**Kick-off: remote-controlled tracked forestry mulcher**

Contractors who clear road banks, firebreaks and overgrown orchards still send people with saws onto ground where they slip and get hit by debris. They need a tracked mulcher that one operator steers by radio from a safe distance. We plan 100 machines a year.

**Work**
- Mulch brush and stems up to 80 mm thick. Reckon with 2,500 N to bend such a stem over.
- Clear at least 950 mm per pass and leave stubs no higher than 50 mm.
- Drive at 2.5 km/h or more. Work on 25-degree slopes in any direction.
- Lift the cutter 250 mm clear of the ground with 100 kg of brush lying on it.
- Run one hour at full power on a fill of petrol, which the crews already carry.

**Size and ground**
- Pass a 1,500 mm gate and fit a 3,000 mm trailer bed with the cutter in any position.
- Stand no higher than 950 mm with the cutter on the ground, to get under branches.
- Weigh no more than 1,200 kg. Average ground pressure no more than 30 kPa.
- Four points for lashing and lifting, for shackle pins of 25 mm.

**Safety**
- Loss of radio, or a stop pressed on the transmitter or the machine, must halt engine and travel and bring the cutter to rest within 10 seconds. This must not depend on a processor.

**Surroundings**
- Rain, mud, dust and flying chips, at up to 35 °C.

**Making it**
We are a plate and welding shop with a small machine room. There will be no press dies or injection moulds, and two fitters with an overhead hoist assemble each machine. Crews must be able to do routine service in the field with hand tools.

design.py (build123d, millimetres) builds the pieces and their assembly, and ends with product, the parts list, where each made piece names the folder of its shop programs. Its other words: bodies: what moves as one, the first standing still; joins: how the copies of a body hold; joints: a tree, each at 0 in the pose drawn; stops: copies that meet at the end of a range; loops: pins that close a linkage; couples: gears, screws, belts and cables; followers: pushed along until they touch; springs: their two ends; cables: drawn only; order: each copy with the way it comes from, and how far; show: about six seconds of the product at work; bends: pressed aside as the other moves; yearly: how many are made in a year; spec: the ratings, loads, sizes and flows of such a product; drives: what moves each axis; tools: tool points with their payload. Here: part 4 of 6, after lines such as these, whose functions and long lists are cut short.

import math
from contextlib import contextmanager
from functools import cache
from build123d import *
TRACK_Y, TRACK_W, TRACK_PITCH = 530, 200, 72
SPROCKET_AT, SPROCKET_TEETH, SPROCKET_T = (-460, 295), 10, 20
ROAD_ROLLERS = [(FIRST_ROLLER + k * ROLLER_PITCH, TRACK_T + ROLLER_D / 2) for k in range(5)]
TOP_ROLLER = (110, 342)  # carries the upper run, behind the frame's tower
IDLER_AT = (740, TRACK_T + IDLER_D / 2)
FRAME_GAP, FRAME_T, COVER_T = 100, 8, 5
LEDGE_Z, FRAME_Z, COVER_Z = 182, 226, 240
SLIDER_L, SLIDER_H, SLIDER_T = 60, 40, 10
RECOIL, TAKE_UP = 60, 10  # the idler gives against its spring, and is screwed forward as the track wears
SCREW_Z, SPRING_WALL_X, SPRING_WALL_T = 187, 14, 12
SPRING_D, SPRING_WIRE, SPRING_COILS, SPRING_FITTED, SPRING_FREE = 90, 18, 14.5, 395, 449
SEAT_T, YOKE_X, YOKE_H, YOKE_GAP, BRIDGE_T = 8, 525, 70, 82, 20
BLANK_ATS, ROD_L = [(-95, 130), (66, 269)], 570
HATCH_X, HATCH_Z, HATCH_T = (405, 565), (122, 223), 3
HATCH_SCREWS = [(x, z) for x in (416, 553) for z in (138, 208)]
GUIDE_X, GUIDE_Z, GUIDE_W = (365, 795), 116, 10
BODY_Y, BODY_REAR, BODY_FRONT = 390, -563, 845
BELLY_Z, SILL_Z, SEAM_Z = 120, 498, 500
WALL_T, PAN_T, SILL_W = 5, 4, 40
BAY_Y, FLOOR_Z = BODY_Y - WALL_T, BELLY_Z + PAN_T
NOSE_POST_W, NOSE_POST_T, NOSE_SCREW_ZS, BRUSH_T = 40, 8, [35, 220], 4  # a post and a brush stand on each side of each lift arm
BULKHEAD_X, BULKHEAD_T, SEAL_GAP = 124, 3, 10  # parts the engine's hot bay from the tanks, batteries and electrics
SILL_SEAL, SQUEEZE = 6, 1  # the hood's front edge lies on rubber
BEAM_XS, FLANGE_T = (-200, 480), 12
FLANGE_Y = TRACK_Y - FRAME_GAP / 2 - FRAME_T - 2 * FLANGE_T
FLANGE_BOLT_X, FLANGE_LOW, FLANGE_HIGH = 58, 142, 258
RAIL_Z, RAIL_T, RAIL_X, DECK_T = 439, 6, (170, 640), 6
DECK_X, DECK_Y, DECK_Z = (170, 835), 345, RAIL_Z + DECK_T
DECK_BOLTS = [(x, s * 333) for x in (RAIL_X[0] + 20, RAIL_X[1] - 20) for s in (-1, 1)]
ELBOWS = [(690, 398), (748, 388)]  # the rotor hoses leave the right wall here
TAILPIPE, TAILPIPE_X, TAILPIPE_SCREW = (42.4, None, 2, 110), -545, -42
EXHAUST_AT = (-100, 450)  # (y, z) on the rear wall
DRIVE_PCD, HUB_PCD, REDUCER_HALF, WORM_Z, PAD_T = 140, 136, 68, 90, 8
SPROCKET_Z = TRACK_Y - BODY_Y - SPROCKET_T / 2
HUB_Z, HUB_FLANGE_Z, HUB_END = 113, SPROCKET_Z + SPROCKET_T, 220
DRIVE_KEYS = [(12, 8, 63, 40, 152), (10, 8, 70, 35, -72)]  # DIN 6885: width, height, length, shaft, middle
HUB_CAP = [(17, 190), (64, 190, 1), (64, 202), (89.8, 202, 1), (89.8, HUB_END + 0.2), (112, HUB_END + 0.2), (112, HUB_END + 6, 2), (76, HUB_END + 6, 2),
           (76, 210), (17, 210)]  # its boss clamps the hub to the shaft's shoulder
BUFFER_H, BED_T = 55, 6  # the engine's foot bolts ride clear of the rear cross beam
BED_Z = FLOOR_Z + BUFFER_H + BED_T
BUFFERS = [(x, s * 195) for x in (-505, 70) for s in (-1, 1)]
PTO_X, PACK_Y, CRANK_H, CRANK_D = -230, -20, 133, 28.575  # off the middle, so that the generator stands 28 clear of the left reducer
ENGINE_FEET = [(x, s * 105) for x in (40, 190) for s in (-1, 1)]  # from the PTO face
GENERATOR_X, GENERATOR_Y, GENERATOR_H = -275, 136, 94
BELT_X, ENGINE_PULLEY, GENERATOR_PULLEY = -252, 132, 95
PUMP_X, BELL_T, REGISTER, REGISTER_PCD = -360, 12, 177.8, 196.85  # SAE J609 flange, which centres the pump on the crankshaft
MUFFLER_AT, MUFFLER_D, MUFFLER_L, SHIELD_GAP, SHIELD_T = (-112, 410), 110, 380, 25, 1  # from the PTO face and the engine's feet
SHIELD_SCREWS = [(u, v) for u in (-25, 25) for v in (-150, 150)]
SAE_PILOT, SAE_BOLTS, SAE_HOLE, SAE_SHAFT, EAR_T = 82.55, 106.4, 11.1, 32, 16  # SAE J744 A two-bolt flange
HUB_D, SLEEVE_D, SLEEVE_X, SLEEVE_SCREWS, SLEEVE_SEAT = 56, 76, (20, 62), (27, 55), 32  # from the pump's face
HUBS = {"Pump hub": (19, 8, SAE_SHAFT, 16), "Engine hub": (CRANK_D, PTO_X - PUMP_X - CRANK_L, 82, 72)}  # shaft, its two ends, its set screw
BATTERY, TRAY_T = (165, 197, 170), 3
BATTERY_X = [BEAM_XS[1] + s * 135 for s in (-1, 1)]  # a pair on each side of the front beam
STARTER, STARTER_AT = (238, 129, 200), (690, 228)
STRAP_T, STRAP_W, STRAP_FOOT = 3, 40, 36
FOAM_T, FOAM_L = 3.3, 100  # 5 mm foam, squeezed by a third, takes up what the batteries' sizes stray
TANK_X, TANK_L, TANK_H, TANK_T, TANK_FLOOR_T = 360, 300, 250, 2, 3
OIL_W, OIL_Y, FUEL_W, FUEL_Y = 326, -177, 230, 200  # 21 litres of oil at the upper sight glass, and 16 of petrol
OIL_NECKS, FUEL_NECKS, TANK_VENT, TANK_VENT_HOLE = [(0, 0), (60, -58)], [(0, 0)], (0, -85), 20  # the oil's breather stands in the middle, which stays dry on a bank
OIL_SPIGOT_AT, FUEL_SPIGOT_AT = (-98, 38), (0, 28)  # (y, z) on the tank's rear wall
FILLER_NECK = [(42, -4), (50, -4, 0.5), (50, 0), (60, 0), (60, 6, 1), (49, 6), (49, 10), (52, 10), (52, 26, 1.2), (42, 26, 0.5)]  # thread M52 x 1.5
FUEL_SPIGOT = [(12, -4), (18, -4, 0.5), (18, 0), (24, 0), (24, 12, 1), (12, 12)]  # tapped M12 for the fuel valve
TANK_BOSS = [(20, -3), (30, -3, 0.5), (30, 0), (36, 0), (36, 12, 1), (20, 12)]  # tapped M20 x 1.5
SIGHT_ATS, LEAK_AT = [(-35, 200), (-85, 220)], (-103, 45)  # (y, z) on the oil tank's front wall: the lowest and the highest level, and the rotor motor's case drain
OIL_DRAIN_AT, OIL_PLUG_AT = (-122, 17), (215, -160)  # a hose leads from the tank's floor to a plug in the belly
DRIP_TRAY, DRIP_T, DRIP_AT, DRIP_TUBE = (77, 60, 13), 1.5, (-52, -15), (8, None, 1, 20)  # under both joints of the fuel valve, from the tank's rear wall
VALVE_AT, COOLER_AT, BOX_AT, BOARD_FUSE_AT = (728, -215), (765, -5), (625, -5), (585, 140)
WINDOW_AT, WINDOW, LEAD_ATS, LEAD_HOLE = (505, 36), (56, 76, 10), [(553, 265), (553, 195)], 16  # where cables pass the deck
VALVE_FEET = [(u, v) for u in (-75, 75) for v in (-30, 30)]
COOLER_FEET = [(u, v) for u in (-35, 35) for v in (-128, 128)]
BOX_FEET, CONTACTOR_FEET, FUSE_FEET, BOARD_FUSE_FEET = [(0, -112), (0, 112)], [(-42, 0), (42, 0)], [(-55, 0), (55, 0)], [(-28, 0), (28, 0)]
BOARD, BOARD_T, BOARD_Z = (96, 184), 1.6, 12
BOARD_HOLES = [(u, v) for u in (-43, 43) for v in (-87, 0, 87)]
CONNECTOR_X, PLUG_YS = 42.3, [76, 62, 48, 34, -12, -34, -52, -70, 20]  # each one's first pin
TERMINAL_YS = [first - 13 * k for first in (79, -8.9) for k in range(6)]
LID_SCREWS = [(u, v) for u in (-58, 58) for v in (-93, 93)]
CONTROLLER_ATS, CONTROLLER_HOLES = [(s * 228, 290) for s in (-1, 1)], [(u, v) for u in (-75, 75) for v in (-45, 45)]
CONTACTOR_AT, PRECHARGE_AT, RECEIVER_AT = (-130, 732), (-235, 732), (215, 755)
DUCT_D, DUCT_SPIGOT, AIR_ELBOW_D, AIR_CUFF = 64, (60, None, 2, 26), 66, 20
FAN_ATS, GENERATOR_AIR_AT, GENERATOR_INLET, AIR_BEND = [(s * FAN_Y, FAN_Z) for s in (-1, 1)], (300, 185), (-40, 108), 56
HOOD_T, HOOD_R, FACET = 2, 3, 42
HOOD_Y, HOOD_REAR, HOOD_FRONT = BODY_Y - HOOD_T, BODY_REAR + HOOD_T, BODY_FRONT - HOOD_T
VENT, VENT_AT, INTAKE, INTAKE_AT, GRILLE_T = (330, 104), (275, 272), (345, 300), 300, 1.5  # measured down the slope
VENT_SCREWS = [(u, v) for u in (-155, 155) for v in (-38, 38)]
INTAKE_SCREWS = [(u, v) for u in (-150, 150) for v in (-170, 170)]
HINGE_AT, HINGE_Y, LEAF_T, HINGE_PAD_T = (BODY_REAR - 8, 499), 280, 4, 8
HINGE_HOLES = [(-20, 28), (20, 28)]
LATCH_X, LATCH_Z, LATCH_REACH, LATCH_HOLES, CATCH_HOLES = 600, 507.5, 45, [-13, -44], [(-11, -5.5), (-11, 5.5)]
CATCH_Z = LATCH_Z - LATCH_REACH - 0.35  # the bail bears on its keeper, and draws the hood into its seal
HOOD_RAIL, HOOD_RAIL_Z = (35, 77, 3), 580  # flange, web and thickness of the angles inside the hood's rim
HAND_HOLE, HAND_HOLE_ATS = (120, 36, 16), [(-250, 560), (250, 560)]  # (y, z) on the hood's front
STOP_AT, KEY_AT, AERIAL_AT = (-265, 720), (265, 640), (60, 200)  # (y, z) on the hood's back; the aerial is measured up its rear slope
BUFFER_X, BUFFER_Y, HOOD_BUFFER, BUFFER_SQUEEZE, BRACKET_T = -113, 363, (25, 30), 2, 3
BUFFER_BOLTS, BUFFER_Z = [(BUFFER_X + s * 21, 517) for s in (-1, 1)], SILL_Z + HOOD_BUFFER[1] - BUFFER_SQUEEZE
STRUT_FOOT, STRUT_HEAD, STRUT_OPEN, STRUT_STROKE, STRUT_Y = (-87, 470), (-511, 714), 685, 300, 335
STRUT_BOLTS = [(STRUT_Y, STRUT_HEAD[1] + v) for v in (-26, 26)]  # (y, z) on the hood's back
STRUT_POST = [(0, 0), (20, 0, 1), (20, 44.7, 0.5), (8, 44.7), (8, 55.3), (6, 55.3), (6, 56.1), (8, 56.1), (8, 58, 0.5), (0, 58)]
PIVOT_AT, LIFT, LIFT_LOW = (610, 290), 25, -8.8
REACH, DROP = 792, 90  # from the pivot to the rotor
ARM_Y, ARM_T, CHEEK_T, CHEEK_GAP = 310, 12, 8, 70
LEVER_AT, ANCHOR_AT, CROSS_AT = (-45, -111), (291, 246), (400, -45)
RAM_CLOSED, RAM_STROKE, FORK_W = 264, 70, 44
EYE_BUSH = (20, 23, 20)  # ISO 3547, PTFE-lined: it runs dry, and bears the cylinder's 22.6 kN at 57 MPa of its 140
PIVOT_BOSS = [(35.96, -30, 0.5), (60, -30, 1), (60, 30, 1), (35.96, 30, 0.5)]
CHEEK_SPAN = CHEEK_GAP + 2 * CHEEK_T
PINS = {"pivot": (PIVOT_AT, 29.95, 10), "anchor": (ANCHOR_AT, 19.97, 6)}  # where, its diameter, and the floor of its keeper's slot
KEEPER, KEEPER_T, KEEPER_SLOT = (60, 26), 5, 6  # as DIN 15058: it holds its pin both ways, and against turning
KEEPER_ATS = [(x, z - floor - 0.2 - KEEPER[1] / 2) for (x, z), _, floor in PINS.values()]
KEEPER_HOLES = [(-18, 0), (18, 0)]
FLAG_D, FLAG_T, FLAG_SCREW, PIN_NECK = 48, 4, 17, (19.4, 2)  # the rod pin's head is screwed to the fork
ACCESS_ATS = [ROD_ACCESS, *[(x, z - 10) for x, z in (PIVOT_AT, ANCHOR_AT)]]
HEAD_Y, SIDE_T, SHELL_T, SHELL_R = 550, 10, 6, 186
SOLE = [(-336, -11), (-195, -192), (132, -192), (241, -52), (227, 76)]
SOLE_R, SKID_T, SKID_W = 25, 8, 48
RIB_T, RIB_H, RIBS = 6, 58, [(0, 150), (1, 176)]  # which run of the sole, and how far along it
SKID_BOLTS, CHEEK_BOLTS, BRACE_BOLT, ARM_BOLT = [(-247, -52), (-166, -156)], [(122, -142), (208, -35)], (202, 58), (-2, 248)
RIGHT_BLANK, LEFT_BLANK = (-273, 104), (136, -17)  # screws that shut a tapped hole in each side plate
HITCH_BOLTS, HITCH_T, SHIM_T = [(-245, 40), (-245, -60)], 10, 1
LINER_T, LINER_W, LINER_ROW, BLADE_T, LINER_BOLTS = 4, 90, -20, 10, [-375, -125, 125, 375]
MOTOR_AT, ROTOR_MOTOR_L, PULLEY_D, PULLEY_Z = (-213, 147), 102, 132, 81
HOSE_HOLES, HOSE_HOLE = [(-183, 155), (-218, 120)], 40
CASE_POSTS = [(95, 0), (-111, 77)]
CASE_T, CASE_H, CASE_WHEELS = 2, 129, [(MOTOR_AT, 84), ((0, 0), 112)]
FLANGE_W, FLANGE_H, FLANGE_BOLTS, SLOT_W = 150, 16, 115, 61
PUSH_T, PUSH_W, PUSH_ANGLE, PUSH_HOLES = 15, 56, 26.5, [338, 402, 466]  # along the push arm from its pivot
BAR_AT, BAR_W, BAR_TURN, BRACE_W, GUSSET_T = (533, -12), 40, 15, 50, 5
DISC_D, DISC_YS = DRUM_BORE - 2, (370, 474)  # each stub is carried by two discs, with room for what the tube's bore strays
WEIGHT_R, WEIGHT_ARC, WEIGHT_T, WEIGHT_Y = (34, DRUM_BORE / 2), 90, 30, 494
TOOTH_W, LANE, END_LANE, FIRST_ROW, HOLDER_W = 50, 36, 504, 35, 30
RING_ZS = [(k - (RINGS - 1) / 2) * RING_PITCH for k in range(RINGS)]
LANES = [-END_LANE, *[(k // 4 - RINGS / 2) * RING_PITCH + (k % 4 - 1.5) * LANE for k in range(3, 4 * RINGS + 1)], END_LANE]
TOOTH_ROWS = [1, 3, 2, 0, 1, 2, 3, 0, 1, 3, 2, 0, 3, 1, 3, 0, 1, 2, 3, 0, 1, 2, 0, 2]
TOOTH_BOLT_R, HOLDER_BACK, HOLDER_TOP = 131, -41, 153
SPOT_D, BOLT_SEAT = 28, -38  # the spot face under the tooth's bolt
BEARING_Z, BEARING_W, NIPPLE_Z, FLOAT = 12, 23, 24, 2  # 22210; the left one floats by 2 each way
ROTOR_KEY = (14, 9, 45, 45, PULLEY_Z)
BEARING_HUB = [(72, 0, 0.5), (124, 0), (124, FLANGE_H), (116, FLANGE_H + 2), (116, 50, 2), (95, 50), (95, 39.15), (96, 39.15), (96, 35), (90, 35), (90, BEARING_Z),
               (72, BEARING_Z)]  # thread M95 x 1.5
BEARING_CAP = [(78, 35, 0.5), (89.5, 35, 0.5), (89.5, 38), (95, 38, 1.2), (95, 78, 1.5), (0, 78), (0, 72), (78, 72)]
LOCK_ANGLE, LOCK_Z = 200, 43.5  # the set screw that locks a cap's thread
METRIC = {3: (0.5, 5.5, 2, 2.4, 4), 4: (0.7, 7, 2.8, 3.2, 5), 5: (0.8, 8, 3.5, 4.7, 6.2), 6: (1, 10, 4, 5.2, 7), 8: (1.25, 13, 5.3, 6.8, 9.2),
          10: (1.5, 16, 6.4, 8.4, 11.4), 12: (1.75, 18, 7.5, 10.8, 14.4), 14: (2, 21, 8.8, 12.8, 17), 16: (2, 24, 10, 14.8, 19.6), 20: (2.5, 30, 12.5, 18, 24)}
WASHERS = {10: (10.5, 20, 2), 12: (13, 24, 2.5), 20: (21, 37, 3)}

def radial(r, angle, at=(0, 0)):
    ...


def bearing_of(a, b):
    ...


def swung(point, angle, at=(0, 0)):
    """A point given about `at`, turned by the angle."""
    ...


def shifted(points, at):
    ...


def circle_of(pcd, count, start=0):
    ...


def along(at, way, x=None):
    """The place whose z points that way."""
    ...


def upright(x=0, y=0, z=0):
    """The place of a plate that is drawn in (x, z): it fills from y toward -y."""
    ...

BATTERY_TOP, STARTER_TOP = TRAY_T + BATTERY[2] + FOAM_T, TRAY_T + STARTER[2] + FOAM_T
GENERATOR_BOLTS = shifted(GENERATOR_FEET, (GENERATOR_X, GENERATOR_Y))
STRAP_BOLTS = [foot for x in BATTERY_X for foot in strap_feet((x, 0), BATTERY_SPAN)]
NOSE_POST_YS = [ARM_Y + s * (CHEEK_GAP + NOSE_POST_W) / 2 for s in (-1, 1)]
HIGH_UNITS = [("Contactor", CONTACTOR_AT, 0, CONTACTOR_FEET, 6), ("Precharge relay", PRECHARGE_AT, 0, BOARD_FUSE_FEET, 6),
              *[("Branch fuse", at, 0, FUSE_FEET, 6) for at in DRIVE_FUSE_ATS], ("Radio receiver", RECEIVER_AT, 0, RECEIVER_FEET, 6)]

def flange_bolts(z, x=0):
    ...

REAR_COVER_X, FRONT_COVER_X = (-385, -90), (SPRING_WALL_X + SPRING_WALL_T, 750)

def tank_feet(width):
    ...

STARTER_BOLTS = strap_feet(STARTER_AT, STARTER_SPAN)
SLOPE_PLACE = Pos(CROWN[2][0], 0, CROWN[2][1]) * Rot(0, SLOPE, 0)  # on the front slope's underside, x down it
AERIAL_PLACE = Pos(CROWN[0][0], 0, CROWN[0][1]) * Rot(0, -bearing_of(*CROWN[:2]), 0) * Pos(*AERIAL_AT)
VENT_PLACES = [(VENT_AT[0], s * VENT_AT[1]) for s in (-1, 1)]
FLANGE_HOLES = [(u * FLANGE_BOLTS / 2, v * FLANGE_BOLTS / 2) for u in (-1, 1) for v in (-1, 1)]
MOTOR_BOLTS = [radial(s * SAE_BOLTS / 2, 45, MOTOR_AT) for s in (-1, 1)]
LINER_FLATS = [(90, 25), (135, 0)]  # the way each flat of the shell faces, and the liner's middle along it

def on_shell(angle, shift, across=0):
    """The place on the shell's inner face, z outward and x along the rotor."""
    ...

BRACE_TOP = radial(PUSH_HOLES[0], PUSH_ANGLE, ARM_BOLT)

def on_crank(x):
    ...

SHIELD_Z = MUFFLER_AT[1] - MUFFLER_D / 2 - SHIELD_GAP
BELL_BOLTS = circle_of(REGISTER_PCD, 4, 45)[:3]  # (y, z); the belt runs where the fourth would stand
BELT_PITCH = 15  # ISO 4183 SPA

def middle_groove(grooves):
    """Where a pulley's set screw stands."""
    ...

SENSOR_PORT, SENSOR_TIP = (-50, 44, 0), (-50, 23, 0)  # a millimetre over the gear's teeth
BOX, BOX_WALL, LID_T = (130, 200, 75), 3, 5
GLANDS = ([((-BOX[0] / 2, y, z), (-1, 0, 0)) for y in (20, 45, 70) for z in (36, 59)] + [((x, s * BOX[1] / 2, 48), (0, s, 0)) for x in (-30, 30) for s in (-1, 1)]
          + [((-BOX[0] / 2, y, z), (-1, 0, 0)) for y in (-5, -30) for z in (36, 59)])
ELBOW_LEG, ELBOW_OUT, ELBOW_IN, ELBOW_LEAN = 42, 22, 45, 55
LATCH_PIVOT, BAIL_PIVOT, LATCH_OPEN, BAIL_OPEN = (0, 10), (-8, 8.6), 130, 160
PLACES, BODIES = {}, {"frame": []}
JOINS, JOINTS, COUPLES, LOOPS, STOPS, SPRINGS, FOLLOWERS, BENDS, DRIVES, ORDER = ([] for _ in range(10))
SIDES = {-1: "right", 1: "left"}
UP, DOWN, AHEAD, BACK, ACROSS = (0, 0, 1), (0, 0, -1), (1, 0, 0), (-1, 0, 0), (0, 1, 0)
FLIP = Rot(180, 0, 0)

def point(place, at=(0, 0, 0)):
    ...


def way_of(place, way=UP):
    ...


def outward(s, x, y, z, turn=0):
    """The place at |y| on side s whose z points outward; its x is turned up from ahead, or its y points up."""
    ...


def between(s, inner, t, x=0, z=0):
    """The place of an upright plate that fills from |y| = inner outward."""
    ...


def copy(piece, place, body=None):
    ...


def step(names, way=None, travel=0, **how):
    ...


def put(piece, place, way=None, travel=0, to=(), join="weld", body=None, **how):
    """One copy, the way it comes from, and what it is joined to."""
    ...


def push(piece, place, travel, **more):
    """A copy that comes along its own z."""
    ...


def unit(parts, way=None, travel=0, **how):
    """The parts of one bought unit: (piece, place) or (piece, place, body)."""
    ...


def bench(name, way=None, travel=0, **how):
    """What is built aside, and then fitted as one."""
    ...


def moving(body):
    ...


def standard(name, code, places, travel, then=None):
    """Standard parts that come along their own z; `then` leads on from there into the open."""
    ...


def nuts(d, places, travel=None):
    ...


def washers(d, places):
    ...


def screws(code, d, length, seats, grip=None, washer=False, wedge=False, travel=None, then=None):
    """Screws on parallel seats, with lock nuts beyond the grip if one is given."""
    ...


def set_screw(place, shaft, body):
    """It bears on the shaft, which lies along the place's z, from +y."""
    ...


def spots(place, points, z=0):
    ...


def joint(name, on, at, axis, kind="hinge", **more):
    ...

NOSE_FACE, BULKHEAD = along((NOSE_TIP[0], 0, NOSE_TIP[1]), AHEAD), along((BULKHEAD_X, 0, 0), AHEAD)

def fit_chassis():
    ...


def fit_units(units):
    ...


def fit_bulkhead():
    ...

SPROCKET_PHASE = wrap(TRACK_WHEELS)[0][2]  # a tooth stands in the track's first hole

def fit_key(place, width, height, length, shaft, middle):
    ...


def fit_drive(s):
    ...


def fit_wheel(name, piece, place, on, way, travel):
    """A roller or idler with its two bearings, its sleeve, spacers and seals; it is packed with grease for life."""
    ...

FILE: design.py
def fit_track(s):
    side, out, middle = SIDES[s], (0, s, 0), s * TRACK_Y
    inside, outside = TRACK_Y - FRAME_GAP / 2 - FRAME_T, TRACK_Y + FRAME_GAP / 2 + FRAME_T
    slide, sprocket, wheels = f"{side} tensioner", f"{side} sprocket", {}
    with bench(f"{side} track frame", out, 300):
        inner = put("Inner plate", between(s, inside, FRAME_T))
        ties = [put("Spring wall", along((SPRING_WALL_X, middle, SCREW_Z), AHEAD), out, 120, [inner]),
                put("Rear cover", Pos(REAR_COVER_X[0], middle, LEDGE_Z - COVER_T), out, 120, [inner]),
                put("Front cover", Pos(0, middle, 0), out, 120, [inner])]
        outer = put("Outer plate", between(s, outside - FRAME_T, FRAME_T), out, 50, ties)
        put("Guide ledge", Pos(0, s * outside, GUIDE_Z + COVER_T / 2) * Rot(90 - 90 * s, 0, 0) * Pos(0, 0, -COVER_T / 2), out, 30, [outer])
        for x in BEAM_XS:
            put("Frame flange", between(s, inside - FLANGE_T, FLANGE_T, x, FLANGE_LOW + FLANGE_HIGH) * Rot(0, 0, 180), (0, -s, 0), 50, [inner])
        screws("ISO4017", 12, 30, [outward(s, x, outside, z) for x, z in BLANK_ATS], FRAME_T, washer=True)
        axles = ROAD_ROLLERS + [TOP_ROLLER]
        for k, (x, z) in enumerate(axles):
            name = f"{side} roller {k + 1}" if (x, z) != TOP_ROLLER else f"{side} top roller"
            wheels[name] = fit_wheel(name, "Roller", upright(x, middle, z), "frame", UP if z > FRAME_Z else DOWN, 150)
        screws("ISO4017", 20, 140, [outward(s, x, inside, z) * FLIP for x, z in axles])
        washers(20, [outward(s, x, outside, z) for x, z in axles])
        standard("Dome nut M20", "DIN1587 M20", [outward(s, x, outside + WASHERS[20][2], z) for x, z in axles], 30)

        def on_screw(x, way=AHEAD):
            return along((x, middle, SCREW_Z), way)
        spring_x = SPRING_WALL_X + SPRING_WALL_T + SEAT_T
        nut_x = spring_x + SPRING_FITTED + SEAT_T
        # The nuts at both ends cage the spring. Turning the rod by its front nuts, through the side window, draws the yoke back 50 to change the track, or tightens it.
        with bench(slide, AHEAD, 820), moving(slide):
            bridge = put("Yoke bridge", on_screw(YOKE_X) * Pos(0, IDLER_AT[1] - SCREW_Z))
            for t in (-1, 1):
                put("Yoke leg", Pos(0, middle, 0) * between(t, YOKE_GAP / 2, FRAME_T, *IDLER_AT), (0, t, 0), 30, [bridge])
            put("Tension rod", on_screw(YOKE_X + BRIDGE_T + 5), BACK, 40)
            put("Thin nut M20", on_screw(YOKE_X, BACK), BACK, ROD_L)
            put("Thin nut M20", on_screw(nut_x + METRIC[20][3]), BACK, 490)
            put("Nut M20", on_screw(nut_x), BACK, 490)
            put("Spring seat", on_screw(nut_x, BACK), BACK, 490)
            spring = put("Recoil spring", on_screw(spring_x), BACK, 490, body="frame")
            put("Spring seat", on_screw(spring_x - SEAT_T), BACK, 100, body="frame")
        with moving(slide):
            cage = put("Nut M20", on_screw(SPRING_WALL_X, BACK), BACK, 50)
            put("Thin nut M20", on_screw(SPRING_WALL_X - METRIC[20][3], BACK), BACK, 40)
            idler = f"{side} idler"
            wheels[idler] = fit_wheel(idler, "Idler", upright(IDLER_AT[0], middle, IDLER_AT[1]), slide, AHEAD, 300)
            reach = YOKE_GAP / 2 + FRAME_T
            for t in (-s, s):
                slider = put("Slider", Pos(0, middle, 0) * between(t, reach, SLIDER_T, *IDLER_AT), (0, t, 0), 30)
                put("Guide plate", Pos(0, middle, 0) * between(t, reach + SLIDER_T, FRAME_T, *IDLER_AT), (0, t, 0), 30)
            reach += SLIDER_T + FRAME_T
            screws("ISO4017", 20, 170, [outward(s, IDLER_AT[0], TRACK_Y + reach, IDLER_AT[1])], 2 * reach, washer=True)
    screws("ISO4017", 12, 35, [outward(s, x, inside + FRAME_T, z) for beam in BEAM_XS for x, z in flange_bolts(FLANGE_HIGH, beam)], washer=True)
    screws("ISO4017", 12, 25, [outward(s, x, FLANGE_Y, z) * FLIP for beam in BEAM_XS for x, z in flange_bolts(FLANGE_LOW, beam)])
    shaft = outward(s, SPROCKET_AT[0], BODY_Y, SPROCKET_AT[1], SPROCKET_PHASE)
    with moving(sprocket):
        fit_key(shaft, *DRIVE_KEYS[0])
        with bench(sprocket, out, 150):
            put("Sprocket hub", shaft)
            driver = push("Sprocket", shaft * Pos(0, 0, SPROCKET_Z), -40)
            screws("ISO4762", 10, 30, spots(shaft, circle_of(HUB_PCD, 6, 30), HUB_FLANGE_Z + 12))
        push("Hub cap", shaft, 40)
        screws("ISO4017", 16, 50, [shaft * Pos(0, 0, HUB_CAP[-1][1])], wedge=True)
    track = put("Track", upright(0, middle, 0), in_place="wound")  # endless: levered on with the idler drawn back
    put("Tensioner cover", between(s, outside, HATCH_T), out, 60)
    screws("ISO7380", 6, 10, [outward(s, x, outside + HATCH_T, z) for x, z in HATCH_SCREWS])
    joint(slide, "frame", (IDLER_AT[0], middle, IDLER_AT[1]), AHEAD, "slide", range=[-RECOIL, 0])
    STOPS.extend([{"joint": slide, "at": -RECOIL, "between": [slider, outer]}, {"joint": slide, "at": 0, "between": [cage, ties[0]]}])
    SPRINGS.append({"copy": spring, "from": ["frame", [spring_x, middle, SCREW_Z]], "to": [slide, [spring_x + SPRING_FITTED, middle, SCREW_Z]]})
    COUPLES.extend({"follows": name, "drive": sprocket, "between": [wheel, driver], "belt": track} for name, wheel in wheels.items())


LIFTED = Pos(PIVOT_AT[0], 0, PIVOT_AT[1]) * Rot(0, -LIFT, 0)
HEAD = LIFTED * Pos(REACH, 0, -DROP)
ROD_PIN = swung(LEVER_AT, LIFT, PIVOT_AT)
RAM_OUT = math.dist(ANCHOR_AT, ROD_PIN) - RAM_CLOSED


def fit_pins(s):
    """The pins go in through the wall, and their keepers after them."""
    cheek = ARM_Y + CHEEK_SPAN / 2
    for (kind, ((x, z), *_)), (_, low) in zip(PINS.items(), KEEPER_ATS):
        push(f"{kind.title()} pin", outward(s, x, cheek, z), 140)
        keeper = outward(s, x, cheek, low)
        put("Pin keeper", keeper, path=[[0, 0, -7], [0, s * 18, 0], [0, 0, 18], [0, s * 40, 0]])
        screws("ISO4017", 8, 12, spots(keeper, KEEPER_HOLES, KEEPER_T), travel=60)
    for x, z in ACCESS_ATS:
        push("Access plug", outward(s, x, BODY_Y, z), 20, to=[f"{SIDES[s].title()} wall-1"], join="snap")


def ram_place(s):
    return Pos(ANCHOR_AT[0], s * ARM_Y, ANCHOR_AT[1]) * Rot(0, -bearing_of(ANCHOR_AT, ROD_PIN), 0)


def fit_lift():
    with bench("lift frame", path=[[120, 0, 45], [600, 0, 0]]), moving("lift"):
        beam = put("Lift beam", LIFTED * upright(CROSS_AT[0], 0, CROSS_AT[1]))
        arms, bosses, eyes = {}, {}, {}
        for s in SIDES:
            arms[s] = put("Lift arm", LIFTED * between(s, ARM_Y - ARM_T / 2, ARM_T), (0, s, 0), 50, [beam])
            bosses[s] = push("Pivot boss", LIFTED * outward(s, 0, ARM_Y, 0), 80, to=[arms[s]])
            eyes[s] = push("Lever boss", outward(s, ROD_PIN[0], ARM_Y, ROD_PIN[1]), 40, to=[arms[s]])
        for s, side in SIDES.items():
            for t in (-1, 1):
                push("Pivot bush", along((PIVOT_AT[0], s * ARM_Y + t * PIVOT_BOSS[-1][1], PIVOT_AT[1]), (0, t, 0)), 40, to=[bosses[s]], join="press")
            barrel, ram = f"{side} cylinder", f"{side} piston"
            push("Eye bush", outward(s, ROD_PIN[0], ARM_Y + EYE_BUSH[2] / 2, ROD_PIN[1]), 40, to=[eyes[s]], join="press")
            parts = unit([("Cylinder barrel", ram_place(s), barrel), ("Cylinder rod", ram_place(s) * Pos(RAM_OUT, 0, 0), ram)], BACK, 100)
            for t in (-1, 1):
                push("Eye bush", ram_place(s) * outward(t, 0, CHEEK_GAP / 2 - 1, 0), 40, to=parts[:1], join="press", body=barrel)
            with moving(ram):
                fork = ram_place(s) * along((RAM_CLOSED + RAM_OUT, s * FORK_W / 2, 0), (0, s, 0))
                push("Rod pin", fork, 60)
                screws("ISO4017", 6, 12, [fork * Pos(-FLAG_SCREW, 0, FLAG_T)])
            joint(barrel, "frame", point(ram_place(s)), ACROSS, range=[-3, 3])
            joint(ram, barrel, (ROD_PIN[0], s * ARM_Y, ROD_PIN[1]), way_of(ram_place(s), AHEAD), "slide", range=[-RAM_OUT, RAM_STROKE - RAM_OUT])
            LOOPS.append({"between": [ram, "lift"], "at": [ROD_PIN[0], s * ARM_Y, ROD_PIN[1]], "axis": ACROSS})
    for s in SIDES:
        fit_pins(s)
    joint("lift", "frame", point(LIFTED), (0, -1, 0), range=[LIFT_LOW - LIFT, 0])
    # In work the float valve joins both their sides to the tank, and the head rides on its skids.
    DRIVES.append({"joint": "lift", "by": parts, "rated": 4300, "peak": 5200, "speed": 10, "brake": True})


ENGINE = Pos(PTO_X, PACK_Y, BED_Z)
PUMP = Pos(PUMP_X, PACK_Y, BED_Z + CRANK_H)
GENERATOR = Pos(GENERATOR_X, GENERATOR_Y, BED_Z + GENERATOR_H)


PULLEYS = {"Engine pulley": (ENGINE_PULLEY, 2, CRANK_D), "Generator pulley": (GENERATOR_PULLEY, 2, 24),
           "Motor pulley": (PULLEY_D, 3, 25), "Rotor pulley": (PULLEY_D, 3, ROTOR_KEY[3])}  # datum diameter, grooves, shaft


def fit_pulley(piece, place, travel, body):
    _, grooves, shaft = PULLEYS[piece]
    pulley = push(piece, place, travel, body=body)
    set_screw(place * Pos(0, 0, middle_groove(grooves)), shaft, body)
    return pulley


def fit_belts(piece, place, count):
    """A matched set of endless belts, laid on one by one with the pulleys slid together"""
    return [put(piece, place * Pos(0, 0, (k - (count - 1) / 2) * BELT_PITCH), in_place="wound") for k in range(count)][0]


def fit_engine():
    under = Pos(0, 0, BED_Z - BED_T)
    with bench("power pack", UP, 600):
        put("Engine bed", under)
        step([copy("Engine mount", Pos(x, y, FLOOR_Z)) for x, y in BUFFERS], DOWN, 30)
        screws("ISO4017", 10, 16, spots(under, BUFFERS, BED_T))
        crank = along((BELT_X, PACK_Y, BED_Z + CRANK_H), AHEAD)
        with bench("engine", UP, 200):
            unit([("Engine", ENGINE), ("Muffler", ENGINE), ("Crankshaft", ENGINE * Pos(on_crank(0)), "engine")])
            driver = fit_pulley("Engine pulley", crank * Rot(0, 0, 90), -100, "engine")
            shield = ENGINE * Pos(MUFFLER_AT[0], 0, SHIELD_Z)
            put("Heat shield", shield, ACROSS, 450)
            screws("ISO4017", 6, 10, [seat * FLIP for seat in spots(shield, SHIELD_SCREWS, -SHIELD_T)])
        screws("ISO4017", 10, 20, [seat * FLIP for seat in spots(under, shifted(ENGINE_FEET, (PTO_X, PACK_Y)))])
        with bench("generator", ACROSS, 250):
            generator, _ = unit([("Generator", GENERATOR), ("Generator rotor", GENERATOR, "generator")])
            pulley = fit_pulley("Generator pulley", along((BELT_X, GENERATOR_Y, BED_Z + GENERATOR_H), AHEAD, UP), 50, "generator")
        screws("ISO4017", 10, 25, [seat * FLIP for seat in spots(under, GENERATOR_BOLTS)], washer=True)
        belt = fit_belts("Generator belt", crank, 2)
        bell = PUMP * along((0, 0, 0), AHEAD)
        with bench("pump", BACK, 280):
            put("Bell housing", bell)
            unit([("Pump", PUMP), ("Pump shaft", PUMP, "engine")], BACK, 80)
            screws("ISO4762", 10, 35, [seat * FLIP for seat in spots(bell, [(0, s * SAE_BOLTS / 2) for s in (-1, 1)], -EAR_T)])
            with bench("coupling", AHEAD, 130), moving("engine"):
                unit([*[(hub, PUMP) for hub in HUBS], ("Coupling", PUMP), ("Coupling", PUMP * FLIP)])
                for s in SIDES:
                    screws("ISO4762", 6, 12, [PUMP * outward(s, x, SLEEVE_SEAT, 0) for x in SLEEVE_SCREWS])
        screws("ISO4762", 10, 25, [seat * FLIP for seat in spots(bell, BELL_BOLTS, PTO_X - PUMP_X - BELL_T)])
        for shaft, *_, x in HUBS.values():
            set_screw(PUMP * along((x, 0, 0), AHEAD, UP), shaft, "engine")
    nuts(10, [Pos(x, y, BELLY_Z) * FLIP for x, y in BUFFERS])
    with bench("air elbow", path=[[0, 25, 0], [320, 0, 0], [0, -25, 0], [0, 0, 600]]):
        elbow = put("Air elbow", GENERATOR * Pos(*GENERATOR_INLET), to=[generator], join="press")
        put("Hose clip", GENERATOR * Pos(*GENERATOR_INLET) * Pos(0, -AIR_CUFF / 2), (0, -1, 0), 20, [elbow], "clamp")
    pipe = along((TAILPIPE_X, *EXHAUST_AT), BACK, UP)
    push("Tailpipe", pipe, 120)
    standard("Tapping screw 4.2x9.5", "TAPPING 4.2x9.5", [pipe * along((TAILPIPE[0] / 2, 0, TAILPIPE_SCREW), AHEAD)], 60)
    joint("engine", "frame", point(ENGINE, on_crank(0)), AHEAD)
    joint("generator", "frame", point(GENERATOR), AHEAD)
    COUPLES.append({"follows": "generator", "drive": "engine", "between": [pulley, driver], "belt": belt})


def on_deck(at, z=0):
    return Pos(*at, DECK_Z + z)


def fit_tank(name, y, width, necks, spigot_at):
    base = on_deck((TANK_X, y), TANK_FLOOR_T)
    outlet, mouths = base * along((-TANK_L / 2, *spigot_at), BACK, (0, -1, 0)), spots(base, necks, TANK_H)
    with bench(f"{name.lower()} tank", UP, 320):
        floor = put(f"{name} tank floor", on_deck((TANK_X, y)))
        ends = [put("Tank end", base * between(s, width / 2 - 2 * TANK_T, TANK_T), UP, 30, [floor]) for s in SIDES]
        if name == "Oil":
            put("Tank baffle", base * along((0, 0, 0), AHEAD), UP, 260, [floor, ends[0]])
            push("Tank boss", base * Pos(*OIL_DRAIN_AT, -TANK_FLOOR_T) * FLIP, 20, to=[floor])
        shell = put(f"{name} tank shell", base, UP, 260, [floor, *ends])
        push(f"{name} spigot", outlet, 20, to=[shell])
        for mouth in mouths:
            neck = push("Filler neck", mouth, 20, to=[shell])
        if name == "Fuel":
            tray = put("Drip tray", base * Pos(-TANK_L / 2, 0, 0), BACK, 40, [floor, shell])
            push("Drip tube", base * Pos(DRIP_AT[0] - TANK_L / 2, DRIP_AT[1], DRIP_T - DRIP_TUBE[-1] / 2), -20, to=[tray])
            push("Fuel valve", outlet * Pos(0, 0, FUEL_SPIGOT[-1][1]), 180)
            push("Vent valve", base * Pos(*TANK_VENT, TANK_H) * Rot(0, 0, 180), 40, to=[shell], join="snap")
            push("Spill tray", mouth * Rot(0, 0, 90), 40, to=[neck], join="snap")
        else:
            for at in [*SIGHT_ATS, LEAK_AT]:
                push("Tank boss", base * along((TANK_L / 2, *at), AHEAD), 20, to=[shell])
            for at in SIGHT_ATS:
                push("Sight glass", base * along((TANK_L / 2 + TANK_BOSS[-1][1], *at), AHEAD), 20)
    for piece, mouth in zip(("Fuel cap" if name == "Fuel" else "Filler cap", "Return filter"), mouths):
        push(piece, mouth * Pos(0, 0, FILLER_NECK[-1][1]), 240)
    screws("ISO4017", 6, 10, spots(base, tank_feet(width)))


def fit_elbows():
    for x, z in ELBOWS:
        push("Outer elbow", outward(-1, x, BODY_Y, z, ELBOW_LEAN), 30)
        push("Inner elbow", along((x, -BAY_Y, z), ACROSS, UP), 150)


def fit_switches():
    for piece, head, at in (("Stop button", "Stop button head", STOP_AT), ("Key switch", "Switch key", KEY_AT)):
        place = along((BODY_REAR, *at), BACK)
        unit([(piece, place), (head, place)], BACK, 60)
        push("Switch nut", place * Pos(0, 0, -HOOD_T) * FLIP, 45)
    push("Aerial", AERIAL_PLACE * Pos(0, 0, HOOD_T), 30)
    push("Switch nut", AERIAL_PLACE * FLIP, 30)


def fit_strap(name, place, top):
    with bench(f"{name.lower()} strap {len(PLACES.get(f'{name} strap', [])) + 1}", UP, 400):
        strap = put(f"{name} strap", place)
        put(f"{name} foam", place * Pos(0, 0, top), AHEAD, 60, [strap], "glue")


def line_tray(tray, place, length, rows):
    for s in (-1, 1):
        for y in rows:
            put("Tray foam", place * Pos(s * (length + FOAM_T) / 2, y, 2 * TRAY_T), UP, 50, [tray], "glue")

def fit_deck():
    for k, x in enumerate(BATTERY_X):
        line_tray(f"Battery tray-{k + 1}", Pos(x, 0, FLOOR_Z), BATTERY[0], (-BATTERY[1] / 2, BATTERY[1] / 2))
        for s in (-1, 1):
            put("Traction battery", Pos(x, s * BATTERY[1] / 2, FLOOR_Z + TRAY_T), UP, 400)
        fit_strap("Battery", Pos(x, 0, FLOOR_Z), BATTERY_TOP)
    screws("ISO4017", 8, 20, spots(Pos(), STRAP_BOLTS, FLOOR_Z + STRAP_T), STRAP_T + PAN_T)
    push("Nose cover", NOSE_FACE, 40)
    for s in SIDES:
        for y, lies_on, toward in zip(NOSE_POST_YS, (PAN_T, 0), (s, -s)):
            push("Arm brush", NOSE_FACE * Pos(s * y, sum(NOSE_SCREW_ZS) / 2, lies_on) * Rot(0, 0, 90 - 90 * toward), 40)
            screws("ISO4017", 8, 12 + lies_on, spots(NOSE_FACE, [(s * y, z) for z in NOSE_SCREW_ZS], lies_on + BRUSH_T))
    with bench("deck", UP, 400):
        deck = put("Deck", Pos(0, 0, RAIL_Z))
        line_tray(put("Starter tray", on_deck(STARTER_AT), UP, 60, [deck]), on_deck(STARTER_AT), STARTER[0], [0])
        for piece, at in [("Window trim", WINDOW_AT)] + [("Grommet 9", at) for at in LEAD_ATS]:
            push(piece, on_deck(at, -DECK_T), 20, to=[deck], join="snap")
        for piece, at, feet in [("Valve block", VALVE_AT, VALVE_FEET), ("Oil cooler", COOLER_AT, COOLER_FEET),
                                ("Board fuse", BOARD_FUSE_AT, BOARD_FUSE_FEET), ("Control box", BOX_AT, BOX_FEET)]:
            put(piece, on_deck(at), UP, 260)
            screws("ISO4017", 6, 12, spots(on_deck(at), feet, 5))
        box = on_deck(BOX_AT)
        put("Main board", box * Pos(0, 0, BOARD_Z), UP, 100)
        screws("ISO4762", 3, 8, spots(box, BOARD_HOLES, BOARD_Z + BOARD_T))
        put("Control box lid", box * Pos(0, 0, BOX[2]), UP, 50)
        screws("ISO4762", 4, 12, spots(box, LID_SCREWS, BOX[2] + LID_T))
        put("Starter battery", on_deck(STARTER_AT, TRAY_T), UP, 260)
        fit_strap("Starter", on_deck(STARTER_AT), STARTER_TOP)
        screws("ISO4017", 8, 20, spots(on_deck((0, 0)), STARTER_BOLTS, STRAP_T), STRAP_T + DECK_T)
        fit_tank("Oil", OIL_Y, OIL_W, OIL_NECKS, OIL_SPIGOT_AT)
        fit_tank("Fuel", FUEL_Y, FUEL_W, FUEL_NECKS, FUEL_SPIGOT_AT)
    screws("ISO4017", 6, 12, spots(on_deck((0, 0)), DECK_BOLTS))
    fit_units(HIGH_UNITS)


def on_side(s, at=(0, 0), y=HEAD_Y + SIDE_T):
    return HEAD * outward(s, at[0], y, at[1])


def fit_rotor():
    axis = HEAD * upright()
    stations = [axis * Pos(0, 0, -lane) * Rot(0, 0, FIRST_ROW - 90 - 90 * row) for lane, row in zip(LANES, TOOTH_ROWS)]
    with moving("rotor"):
        drum, stubs = put("Drum", axis), {}
        for station in stations:
            put("Tooth holder", station, way_of(station, ACROSS), 80, [drum])
        for half in [axis * Pos(0, 0, z) * Rot(0, 0, FIRST_ROW - 5 + turn) for z in RING_ZS for turn in (0, 180)]:
            put("Limiter ring", half, way_of(half, ACROSS), 180, [drum])
        for s, side in SIDES.items():
            with bench(f"{side} stub", (0, s, 0), 210):
                stubs[s] = put(f"{side.title()} stub", on_side(s))
                disc = push("Drum disc", on_side(s, y=DISC_YS[0]), -40, to=[stubs[s]])
            JOINS.append([disc, drum, "weld"])  # through the open end
            push("Drum disc", on_side(s, y=DISC_YS[1]), 200, to=[stubs[s], drum])
        for s in SIDES:
            for turn in (-90, 90):
                push("Balance weight", on_side(s, y=WEIGHT_Y) * Rot(0, 0, turn), 180, to=[drum])
        for k, station in enumerate(stations):
            with bench(f"tooth {k + 1}", way_of(station, AHEAD), 80):
                tooth = put("Tooth", station)
                put("Tooth tip", station, way_of(station, AHEAD), 30, [tooth], "braze")
            screws("ISO4762", 16, 60, [station * along((BOLT_SEAT, TOOTH_BOLT_R, 0), BACK)], wedge=True)
    for s, side in SIDES.items():
        with bench(f"{side} anti-wrap ring", (0, s, 0), 160):
            ring = put("Anti-wrap ring", on_side(s, y=HEAD_Y - PUSH_T))
            push("Slot filler", on_side(s, y=HEAD_Y), 20, to=[ring])
    return stubs


def fit_bearing(s, stub):
    face = on_side(s)
    with bench(f"{SIDES[s]} bearing housing", (0, s, 0), 130):
        housing = put("Bearing housing", face)
        push("Seal 58x72x8", face * Pos(0, 0, 1), -20, to=[housing], join="press")
        push("Grease nipple", face * along((0, BEARING_HUB[3][0] / 2, NIPPLE_Z), ACROSS), 15)
    screws("ISO4762", 14, 40, spots(face, FLANGE_HOLES, FLANGE_H))
    seat = face * Pos(0, 0, BEARING_Z + (FLOAT if s > 0 else 0))
    inner, _ = unit([("Bearing 22210 inner", seat, "rotor"), ("Bearing 22210 outer", seat)], (0, s, 0), 120)
    JOINS.append([inner, stub, "press"])


def lock_cap(s):
    tip = BEARING_CAP[4][0] / 2
    standard("Set screw M6x25", "ISO4026 M6x25", [on_side(s) * along((*radial(tip + 25, LOCK_ANGLE), LOCK_Z), (*radial(1, LOCK_ANGLE), 0))], 30)


ROTOR_MOTOR = HEAD * along((MOTOR_AT[0], HEAD_Y, MOTOR_AT[1]), (1, 0, 1), ACROSS)


def fit_belt_drive():
    face, motor = on_side(1), ROTOR_MOTOR
    with bench("seal cap", ACROSS, 100):
        cap = put("Seal cap", face)
        push("Seal 60x75x8", face * Pos(0, 0, 45), 20, to=[cap], join="press")
    lock_cap(1)
    with moving("rotor"):
        push("Pulley spacer", face, 100)
        fit_key(face, *ROTOR_KEY)
        driven = fit_pulley("Rotor pulley", face * Pos(0, 0, PULLEY_Z), 80, "rotor")
        push("Shaft end washer", face * Pos(0, 0, PULLEY_Z + 25), 20)
        screws("ISO4017", 12, 30, [face * Pos(0, 0, PULLEY_Z + 31)], wedge=True)
    away = [v * 200 for v in way_of(HEAD, (-1, 0, 1))]
    case, shaft = unit([("Rotor motor", motor), ("Rotor motor shaft", motor, "rotor motor")], path=[[0, -118, 0], away])
    screws("ISO4762", 10, 45, [on_side(1, bolt, HEAD_Y - EAR_T) * FLIP for bolt in MOTOR_BOLTS], travel=ROTOR_MOTOR_L + 35, then=away)
    washers(10, [on_side(1, bolt) for bolt in MOTOR_BOLTS])
    nuts(10, [on_side(1, bolt) * Pos(0, 0, WASHERS[10][2]) for bolt in MOTOR_BOLTS])
    push("Speed sensor", ROTOR_MOTOR * along(SENSOR_PORT, ACROSS), 30)
    pulley = fit_pulley("Motor pulley", motor * along((SIDE_T + PULLEY_Z, 0, 0), AHEAD, UP), 80, "rotor motor")
    belt = fit_belts("Rotor belt", HEAD * upright(0, HEAD_Y + SIDE_T + PULLEY_Z, 0), 3)
    with bench("belt case", ACROSS, 150):
        lid = put("Case lid", HEAD * between(1, HEAD_Y + SIDE_T + CASE_H, CASE_T))
        for post in CASE_POSTS:
            put("Case post", on_side(1, post) * Pos(0, 0, CASE_H / 2), (0, -1, 0), 30, [lid])
        put("Case rim", HEAD * between(1, HEAD_Y + SIDE_T, CASE_H), (0, -1, 0), 140, [lid])
    screws("ISO4762", 8, 140, [on_side(1, post) * Pos(0, 0, CASE_H + CASE_T) for post in CASE_POSTS])
    joint("rotor motor", "lift", point(motor), ACROSS)
    COUPLES.append({"follows": "rotor motor", "drive": "rotor", "between": [pulley, driven], "belt": belt})
    # 19 cc at 180 bar and 90% gives 49 N m; the pump's 48 l/min give 2,400 rpm and 41 m/s at the tips
    # Without current the rotor's valve shuts the return. The motor, which has no check valve of its own, then pumps over the block's 150 bar relief
    # and draws through its make-up check: 45 N m stop the drum's 1.17 kg m2 in under 7 s. The case drain keeps that pressure off the shaft's seal.
    DRIVES.append({"joint": "rotor", "by": [case, shaft], "rated": 49, "peak": 57, "speed": 14400})


def fit_push_bar():
    def on_arm(s, inner):
        return HEAD * between(s, inner, 0, *ARM_BOLT) * Rot(0, 0, PUSH_ANGLE)
    inner, web = HEAD_Y - PUSH_T, HEAD_Y + SIDE_T + SKID_T
    for s in SIDES:
        with bench(f"{SIDES[s]} skid", (0, s, 0), 80):
            runner = put("Skid runner", HEAD * between(s, HEAD_Y, SKID_W))
            plate = put("Skid web", HEAD * between(s, HEAD_Y + SIDE_T, SKID_T), (0, s, 0), 60, [runner])
            for run, far in RIBS:
                way = bearing_of(*SOLE[run:run + 2])
                (x, z), (ahead, up) = radial(far, way, SOLE[run]), radial(s, way)
                put("Skid rib", HEAD * along((x, s * web, z), (ahead, 0, up), (0, s, 0)), (0, s, 0), 40, [runner, plate])
        screws("ISO4762", 12, 40, [on_side(s, bolt, web) for bolt in SKID_BOLTS], SKID_T + SIDE_T, washer=True)
        put("Wear cheek", HEAD * between(s, inner, PUSH_T), way_of(HEAD, AHEAD), 220)
        screws("ISO4762", 12, 55, [on_side(s, bolt, web) for bolt in CHEEK_BOLTS], web - inner, washer=True)
    with bench("push bar", way_of(HEAD, UP), 200):
        bar = put("Crossbar", on_arm(1, 0) * Pos(*BAR_AT) * Rot(0, 0, BAR_TURN))
        for s, side in SIDES.items():
            put(f"{side.title()} gusset", on_arm(s, inner), way_of(on_arm(s, 0), BACK), 50, [bar])
        for s in SIDES:
            put("Push arm", HEAD * between(s, inner, PUSH_T, *ARM_BOLT) * Rot(0, 0, PUSH_ANGLE), (0, s, 0), 40)
            screws("ISO7380", 12, 40, [on_side(s, radial(hole, PUSH_ANGLE, ARM_BOLT), HEAD_Y) for hole in PUSH_HOLES[1:]], PUSH_T + GUSSET_T)
    for s in SIDES:
        screws("ISO4762", 12, 50, [on_side(s, ARM_BOLT)], SIDE_T + PUSH_T, washer=True)
        put("Brace", HEAD * between(s, inner - PUSH_T, PUSH_T, *BRACE_BOLT) * Rot(0, 0, bearing_of(BRACE_BOLT, BRACE_TOP)),
            path=[[0, -s * 230, 0], [v * 300 for v in way_of(HEAD, AHEAD)]])
        screws("ISO4762", 12, 50, [on_side(s, BRACE_TOP, HEAD_Y)], 2 * PUSH_T, washer=True)
        screws("ISO4762", 12, 70, [on_side(s, BRACE_BOLT, web)], web - inner + PUSH_T, washer=True)


def fit_head():
    fork = ARM_T + 2 * SHIM_T
    with moving("lift"):
        with bench("head", way_of(HEAD, AHEAD), 300):
            axis = HEAD * upright()
            shell = put("Shell", axis)
            beam, lugs = put("Top beam", axis, way_of(HEAD, UP), 60, [shell]), []
            for s, side in SIDES.items():
                for t, y in ((-s, ARM_Y - fork / 2 - HITCH_T), (s, ARM_Y + fork / 2)):
                    place = HEAD * between(s, y, HITCH_T)
                    lugs.append((put("Hitch lug", place, way_of(HEAD, BACK), 150, [shell]), place, t))
                put(f"{side.title()} side plate", HEAD * between(s, HEAD_Y, SIDE_T), (0, s, 0), 50, [shell, beam])
            for lug, place, t in lugs:  # once the shell is welded and coated
                for seat in spots(place, HOSE_HOLES):
                    put("Hose grommet", seat, (0, t, 0), 20, [lug], "snap")
            screws("ISO7380", 5, 8, [on_side(-1, RIGHT_BLANK)])
            screws("ISO7380", 6, 10, [on_side(1, LEFT_BLANK, HEAD_Y) * FLIP])
            for flat in LINER_FLATS:
                place = axis * on_shell(*flat) * Pos(0, 0, -LINER_T)
                push("Liner", place, -150)
                screws("ISO7380", 8, 20, [place * Pos(across, -LINER_ROW, 0) * FLIP for across in LINER_BOLTS], LINER_T + SHELL_T)
            place = axis * on_shell(180, 0)
            push("Counter blade", place * Pos(0, 0, -BLADE_T), -150)
            screws("ISO4017", 10, 16, [place * Pos(across, 0, SHELL_T) for across in LINER_BOLTS])
            with bench("rotor", way_of(HEAD, DOWN), 400):
                stubs = fit_rotor()
            for s in SIDES:
                fit_bearing(s, stubs[s])
            push("Lock nut KM10", on_side(-1) * Pos(0, 0, BEARING_Z + BEARING_W), 30, body="rotor")
            push("Bearing cap", on_side(-1), 50)
            lock_cap(-1)
            fit_belt_drive()
            fit_push_bar()
        for s in SIDES:
            for y in (ARM_Y - fork / 2, ARM_Y + ARM_T / 2):
                put("Hitch shim", HEAD * between(s, y, SHIM_T), way_of(HEAD, DOWN), 170)
            screws("ISO4017", 20, 60, [on_side(s, bolt, ARM_Y + fork / 2 + HITCH_T) for bolt in HITCH_BOLTS], fork + 2 * HITCH_T)
    joint("rotor", "lift", point(HEAD), ACROSS)


def hood_swing():
    """How far the hood opens until its struts are out."""
    head, foot = math.dist(HINGE_AT, STRUT_HEAD), math.dist(HINGE_AT, STRUT_FOOT)
    return math.degrees(math.acos((head ** 2 + foot ** 2 - STRUT_OPEN ** 2) / (2 * head * foot))) - bearing_of(HINGE_AT, STRUT_HEAD) + bearing_of(HINGE_AT, STRUT_FOOT)


def fit_strut(s):
    """The strut is hung on its lower post, with the plate that the hood is screwed to."""
    side, inward, length = SIDES[s], (0, -s, 0), math.dist(STRUT_HEAD, STRUT_FOOT)
    strut, rod_body = f"{side} strut", f"{side} strut rod"
    place = upright(STRUT_HEAD[0], s * STRUT_Y, STRUT_HEAD[1]) * Rot(0, 0, bearing_of(STRUT_HEAD, STRUT_FOOT))

    def clip(at):
        return put("E-clip 6", along((at[0], s * (BAY_Y - STRUT_POST[4][1] - 0.05), at[1]), inward), BACK, 15)
    parts = unit([("Gas strut tube", place, strut), ("Gas strut rod", place * Pos(length - STRUT_OPEN, 0, 0), rod_body)], path=[[0, -s * 16, 0], [0, 0, 200]])
    clip(STRUT_FOOT)
    with moving("hood"):
        seat = along((STRUT_HEAD[0], s * BAY_Y, STRUT_HEAD[1]), inward)
        with bench(f"{side} strut plate", (0, s, 0), 80):
            plate = put("Strut plate", seat)
            post = push("Strut post", seat, 20, to=[plate])
        upper = [parts[0], plate, post, clip(STRUT_HEAD)]
    joint(strut, "hood", point(place), ACROSS, range=[-2, 56])
    joint(rod_body, strut, point(place, (length, 0, 0)), way_of(place, AHEAD), "slide", range=[STRUT_OPEN - STRUT_STROKE - length, STRUT_OPEN - length])
    LOOPS.append({"between": [rod_body, "frame"], "at": point(place, (length, 0, 0)), "axis": ACROSS})
    return parts, {name: [round(45 * v, 2) for v in way_of(place, AHEAD)] for name in upper}


def fit_hood():
    latches = {s: along((LATCH_X, s * BODY_Y, LATCH_Z), (0, s, 0), DOWN) for s in SIDES}
    hinges, bails = [Pos(HINGE_AT[0], s * HINGE_Y, HINGE_AT[1]) for s in SIDES], {}

    def hinge_screws(hinge, way):
        return [hinge * along((BODY_REAR - HINGE_AT[0] - LEAF_T, y, way * z), BACK) for y, z in HINGE_HOLES]
    seal = put("Sill seal", Pos(BODY_FRONT - PAN_T / 2, 0, SEAM_Z - SILL_SEAL), UP, 30, ["Front sill-1"], "glue")
    (strut, right), (_, left) = [fit_strut(s) for s in SIDES]
    with bench("hood", UP, 400, aside=right | left), moving("hood"):  # the struts are strapped in by 45 to let its rail pass
        top = put("Hood top", Pos())
        rail = put("Hinge rail", Pos(HOOD_REAR, 0, HOOD_RAIL_Z) * Rot(0, 0, -90), DOWN, 120, [top])
        for s, side in SIDES.items():
            panel = put(f"{side.title()} hood side", Pos(), (0, s, 0), 100, [top, rail])
            put("Strut rail", Pos(BUFFER_X, s * HOOD_Y, HOOD_RAIL_Z) * Rot(0, 0, 90 + 90 * s), DOWN, 120, [panel])
        BENDS.append([seal, top])
        for s, side in SIDES.items():
            put("Buffer bracket", Pos(BUFFER_X, s * BAY_Y, 0) * Rot(0, 0, 90 + 90 * s), DOWN, 60)
            screws("ISO7380", 6, 16, [outward(s, x, BODY_Y, z) for x, z in BUFFER_BOLTS], HOOD_T + HOOD_RAIL[2] + BRACKET_T)
            seat = Pos(BUFFER_X, s * BUFFER_Y, BUFFER_Z)
            BENDS.append([push("Hood buffer", seat * FLIP, 40), f"{side.title()} wall-1"])
            nuts(6, [seat * Pos(0, 0, BRACKET_T)])
        fit_switches()
        for at in HAND_HOLE_ATS:
            push("Hand trim", along((HOOD_FRONT, *at), AHEAD), 20, to=[top], join="snap")
        for at in VENT_PLACES:
            vent = SLOPE_PLACE * Pos(*at, HOOD_T)
            push("Vent", vent, 20)
            screws("ISO7380", 5, 12, spots(vent, VENT_SCREWS, GRILLE_T), GRILLE_T + HOOD_T)
        push("Intake grille", SLOPE_PLACE * Pos(INTAKE_AT, 0, 0), -60)
        screws("ISO7380", 5, 12, spots(SLOPE_PLACE * Pos(INTAKE_AT, 0, HOOD_T), INTAKE_SCREWS), GRILLE_T + HOOD_T)
        for s, side in SIDES.items():
            latch, lever, bail = latches[s], f"{side} latch", f"{side} bail"
            *_, bails[s] = unit([("Latch base", latch), ("Latch lever", latch, lever), ("Latch grip", latch, lever), ("Latch bail", latch, bail)], (0, s, 0), 30)
            screws("ISO7380", 4, 6, [latch * Pos(x, 0, -HOOD_T) * FLIP for x in LATCH_HOLES])
            # Shut, the bail pulls 1.4 past the lever's pivot and so holds it; open, a hand does
            joint(lever, "hood", point(latch, (LATCH_PIVOT[0], 0, LATCH_PIVOT[1])), way_of(latch, ACROSS), range=[0, LATCH_OPEN], holds_by="hand")
            joint(bail, lever, point(latch, (BAIL_PIVOT[0], 0, BAIL_PIVOT[1])), way_of(latch, (0, -1, 0)), range=[0, BAIL_OPEN])
        for hinge in hinges:
            unit([("Hinge fixed leaf", hinge, "frame"), ("Hinge moving leaf", hinge)], BACK, 30)
            screws("ISO7380", 6, 20, hinge_screws(hinge, 1), LEAF_T + HOOD_T + HOOD_RAIL[2])
    for (s, side), hinge in zip(SIDES.items(), hinges):
        screws("ISO7380", 6, 16, hinge_screws(hinge, -1))
        with moving("hood"):
            screws("ISO4017", 8, 12, [along((BODY_REAR, s * y, z), BACK) for y, z in STRUT_BOLTS])
        catch = latches[s] * Pos(LATCH_Z - CATCH_Z, 0, 0)
        put("Catch", catch, path=[[0, 0, 3], [0, s * 30, 0]])
        FOLLOWERS.append({"joint": f"{side} bail", "between": [bails[s], f"{side.title()} wall-1"], "pushed": True})  # the bail hangs free, and a hand lifts it off
        screws("ISO7380", 4, 6, spots(catch, CATCH_HOLES, 1.5))
    undone = {f"{side} {part}": angle for side in SIDES.values() for part, angle in (("latch", LATCH_OPEN), ("bail", BAIL_OPEN))}
    joint("hood", "frame", point(hinges[0]), (0, -1, 0), range=[0, round(hood_swing(), 1)], holds_by=strut, after=undone)


fit_chassis()
for s in SIDES:
    fit_drive(s)
fit_bulkhead()
fit_elbows()
fit_lift()
for s in SIDES:
    fit_track(s)
fit_engine()
fit_deck()
fit_head()
fit_hood()



def line(d, finish, *corners):
    """A cable or hose from corner to corner, bent at a little over three diameters; a corner may name its body."""
    bodies, at = zip(*[(corner[0], Vector(corner[1])) if isinstance(corner[0], str) else ("frame", Vector(corner)) for corner in corners])
    ways = [(b - a).normalized() for a, b in zip(at, at[1:])]
    through = [(bodies[0], at[0], ways[0])]
    for body, corner, before, after in zip(bodies[1:], at[1:], ways, ways[1:]):
        leg = 3.05 * d * math.tan(math.radians(before.get_angle(after)) / 2)
        through += [(body, corner - before * leg, before), (body, corner + after * leg, after)]
    through.append((bodies[-1], at[-1], ways[-1]))
    return {"d": d, "finish": finish, "through": [[body, [round(v, 1) for v in spot], [round(v, 3) for v in way]] for body, spot, way in through]}


def on_head(at, y):
    return ("lift", point(HEAD, (at[0], y, at[1])))


RED, DARK, GREY, ORANGE, HOSE = "red plastic", "black plastic", "grey plastic", "orange plastic", "black rubber"
POST_X, POST_Y, POST_Z = [x + u for x in BATTERY_X for u in (-55, 55)], BATTERY[1] / 2, FLOOR_Z + TRAY_T + BATTERY[2] + 10
GLAND = [point(on_deck(BOX_AT), Vector(at) + Vector(way) * 12) for at, way in GLANDS]
MINUS, PLUS = [point(on_deck(STARTER_AT), (x, 0, TRAY_T + STARTER[2] + 10)) for x in (90, -90)]
BOARD_FUSE_IN, BOARD_FUSE_OUT = [point(on_deck(BOARD_FUSE_AT), (s * 10, 0, 25)) for s in (-1, 1)]
FACE_X = BULKHEAD_X + BULKHEAD_T
STUD_X, HIGH_STUD_X = FACE_X + 31, FACE_X + 63  # the middles of the fuses' and the contactor's studs
CONTACTOR_IN, CONTACTOR_OUT = [CONTACTOR_AT[0] + s * 15 for s in (-1, 1)]
COIL_FORK, ENGINE_FORK, FAN_FORK = (655, -215, 600), (50, 215, 405), (134, GLAND[13][1], 685)
CONTROLLER_TOP = CONTROLLER_ATS[0][1] + 55


def to_controller(s, y, z, x=175):
    return (x, s * y, z), (x, s * y, CONTROLLER_TOP)


def over_hinge(y):
    """From the tub to the hood, in a loop that lets it open."""
    return (-505, y, 415), (-505, y, 490), (-400, y, 555)


def from_gland(k, x, z):
    """Out of the control box and down through the deck's window."""
    return GLAND[k], (x, *GLAND[k][1:]), (x, GLAND[k][1], z)


def to_board(k, connector, colour=GREY, lane=-38, pole=2.5):
    """On from a gland, over the board's parts, into a screw terminal or down into a plug; the terminals are counted first."""
    plug = connector >= len(TERMINAL_YS)
    (x, y, z), top = GLAND[k], DECK_Z + BOARD_Z + BOARD_T
    row, edge = BOX_AT[1] + (TERMINAL_YS + PLUG_YS)[connector] - pole, BOX_AT[0] + (CONNECTOR_X - 1 if plug else -CONNECTOR_X - 5)
    turns = [(BOX_AT[0] + lane, y, z), (BOX_AT[0] + lane, row, z)] if GLANDS[k][1][0] else [(x, row, z)]
    ends = [(edge, row, z), (edge, row, top + 7)] if plug else [(edge - 9, row, z), (edge - 9, row, top + 4), (edge, row, top + 4)]
    return line(1.6 if plug else 2.5, colour, GLAND[k], *turns, *ends)


def rotor_hose(k, *arch):
    """From its elbow to the head, in a loop that has 50 to spare with the head right down, and through the hitch lugs to the motor."""
    elbow = outward(-1, ELBOWS[k][0], BODY_Y, ELBOWS[k][1], ELBOW_LEAN)
    return line(32, HOSE, point(elbow, (ELBOW_LEG, 0, ELBOW_OUT)), point(elbow, (ELBOW_LEG + 75, 0, ELBOW_OUT)), *arch,
                on_head(HOSE_HOLES[k], -520), on_head(HOSE_HOLES[k], HEAD_Y - ROTOR_MOTOR_L))
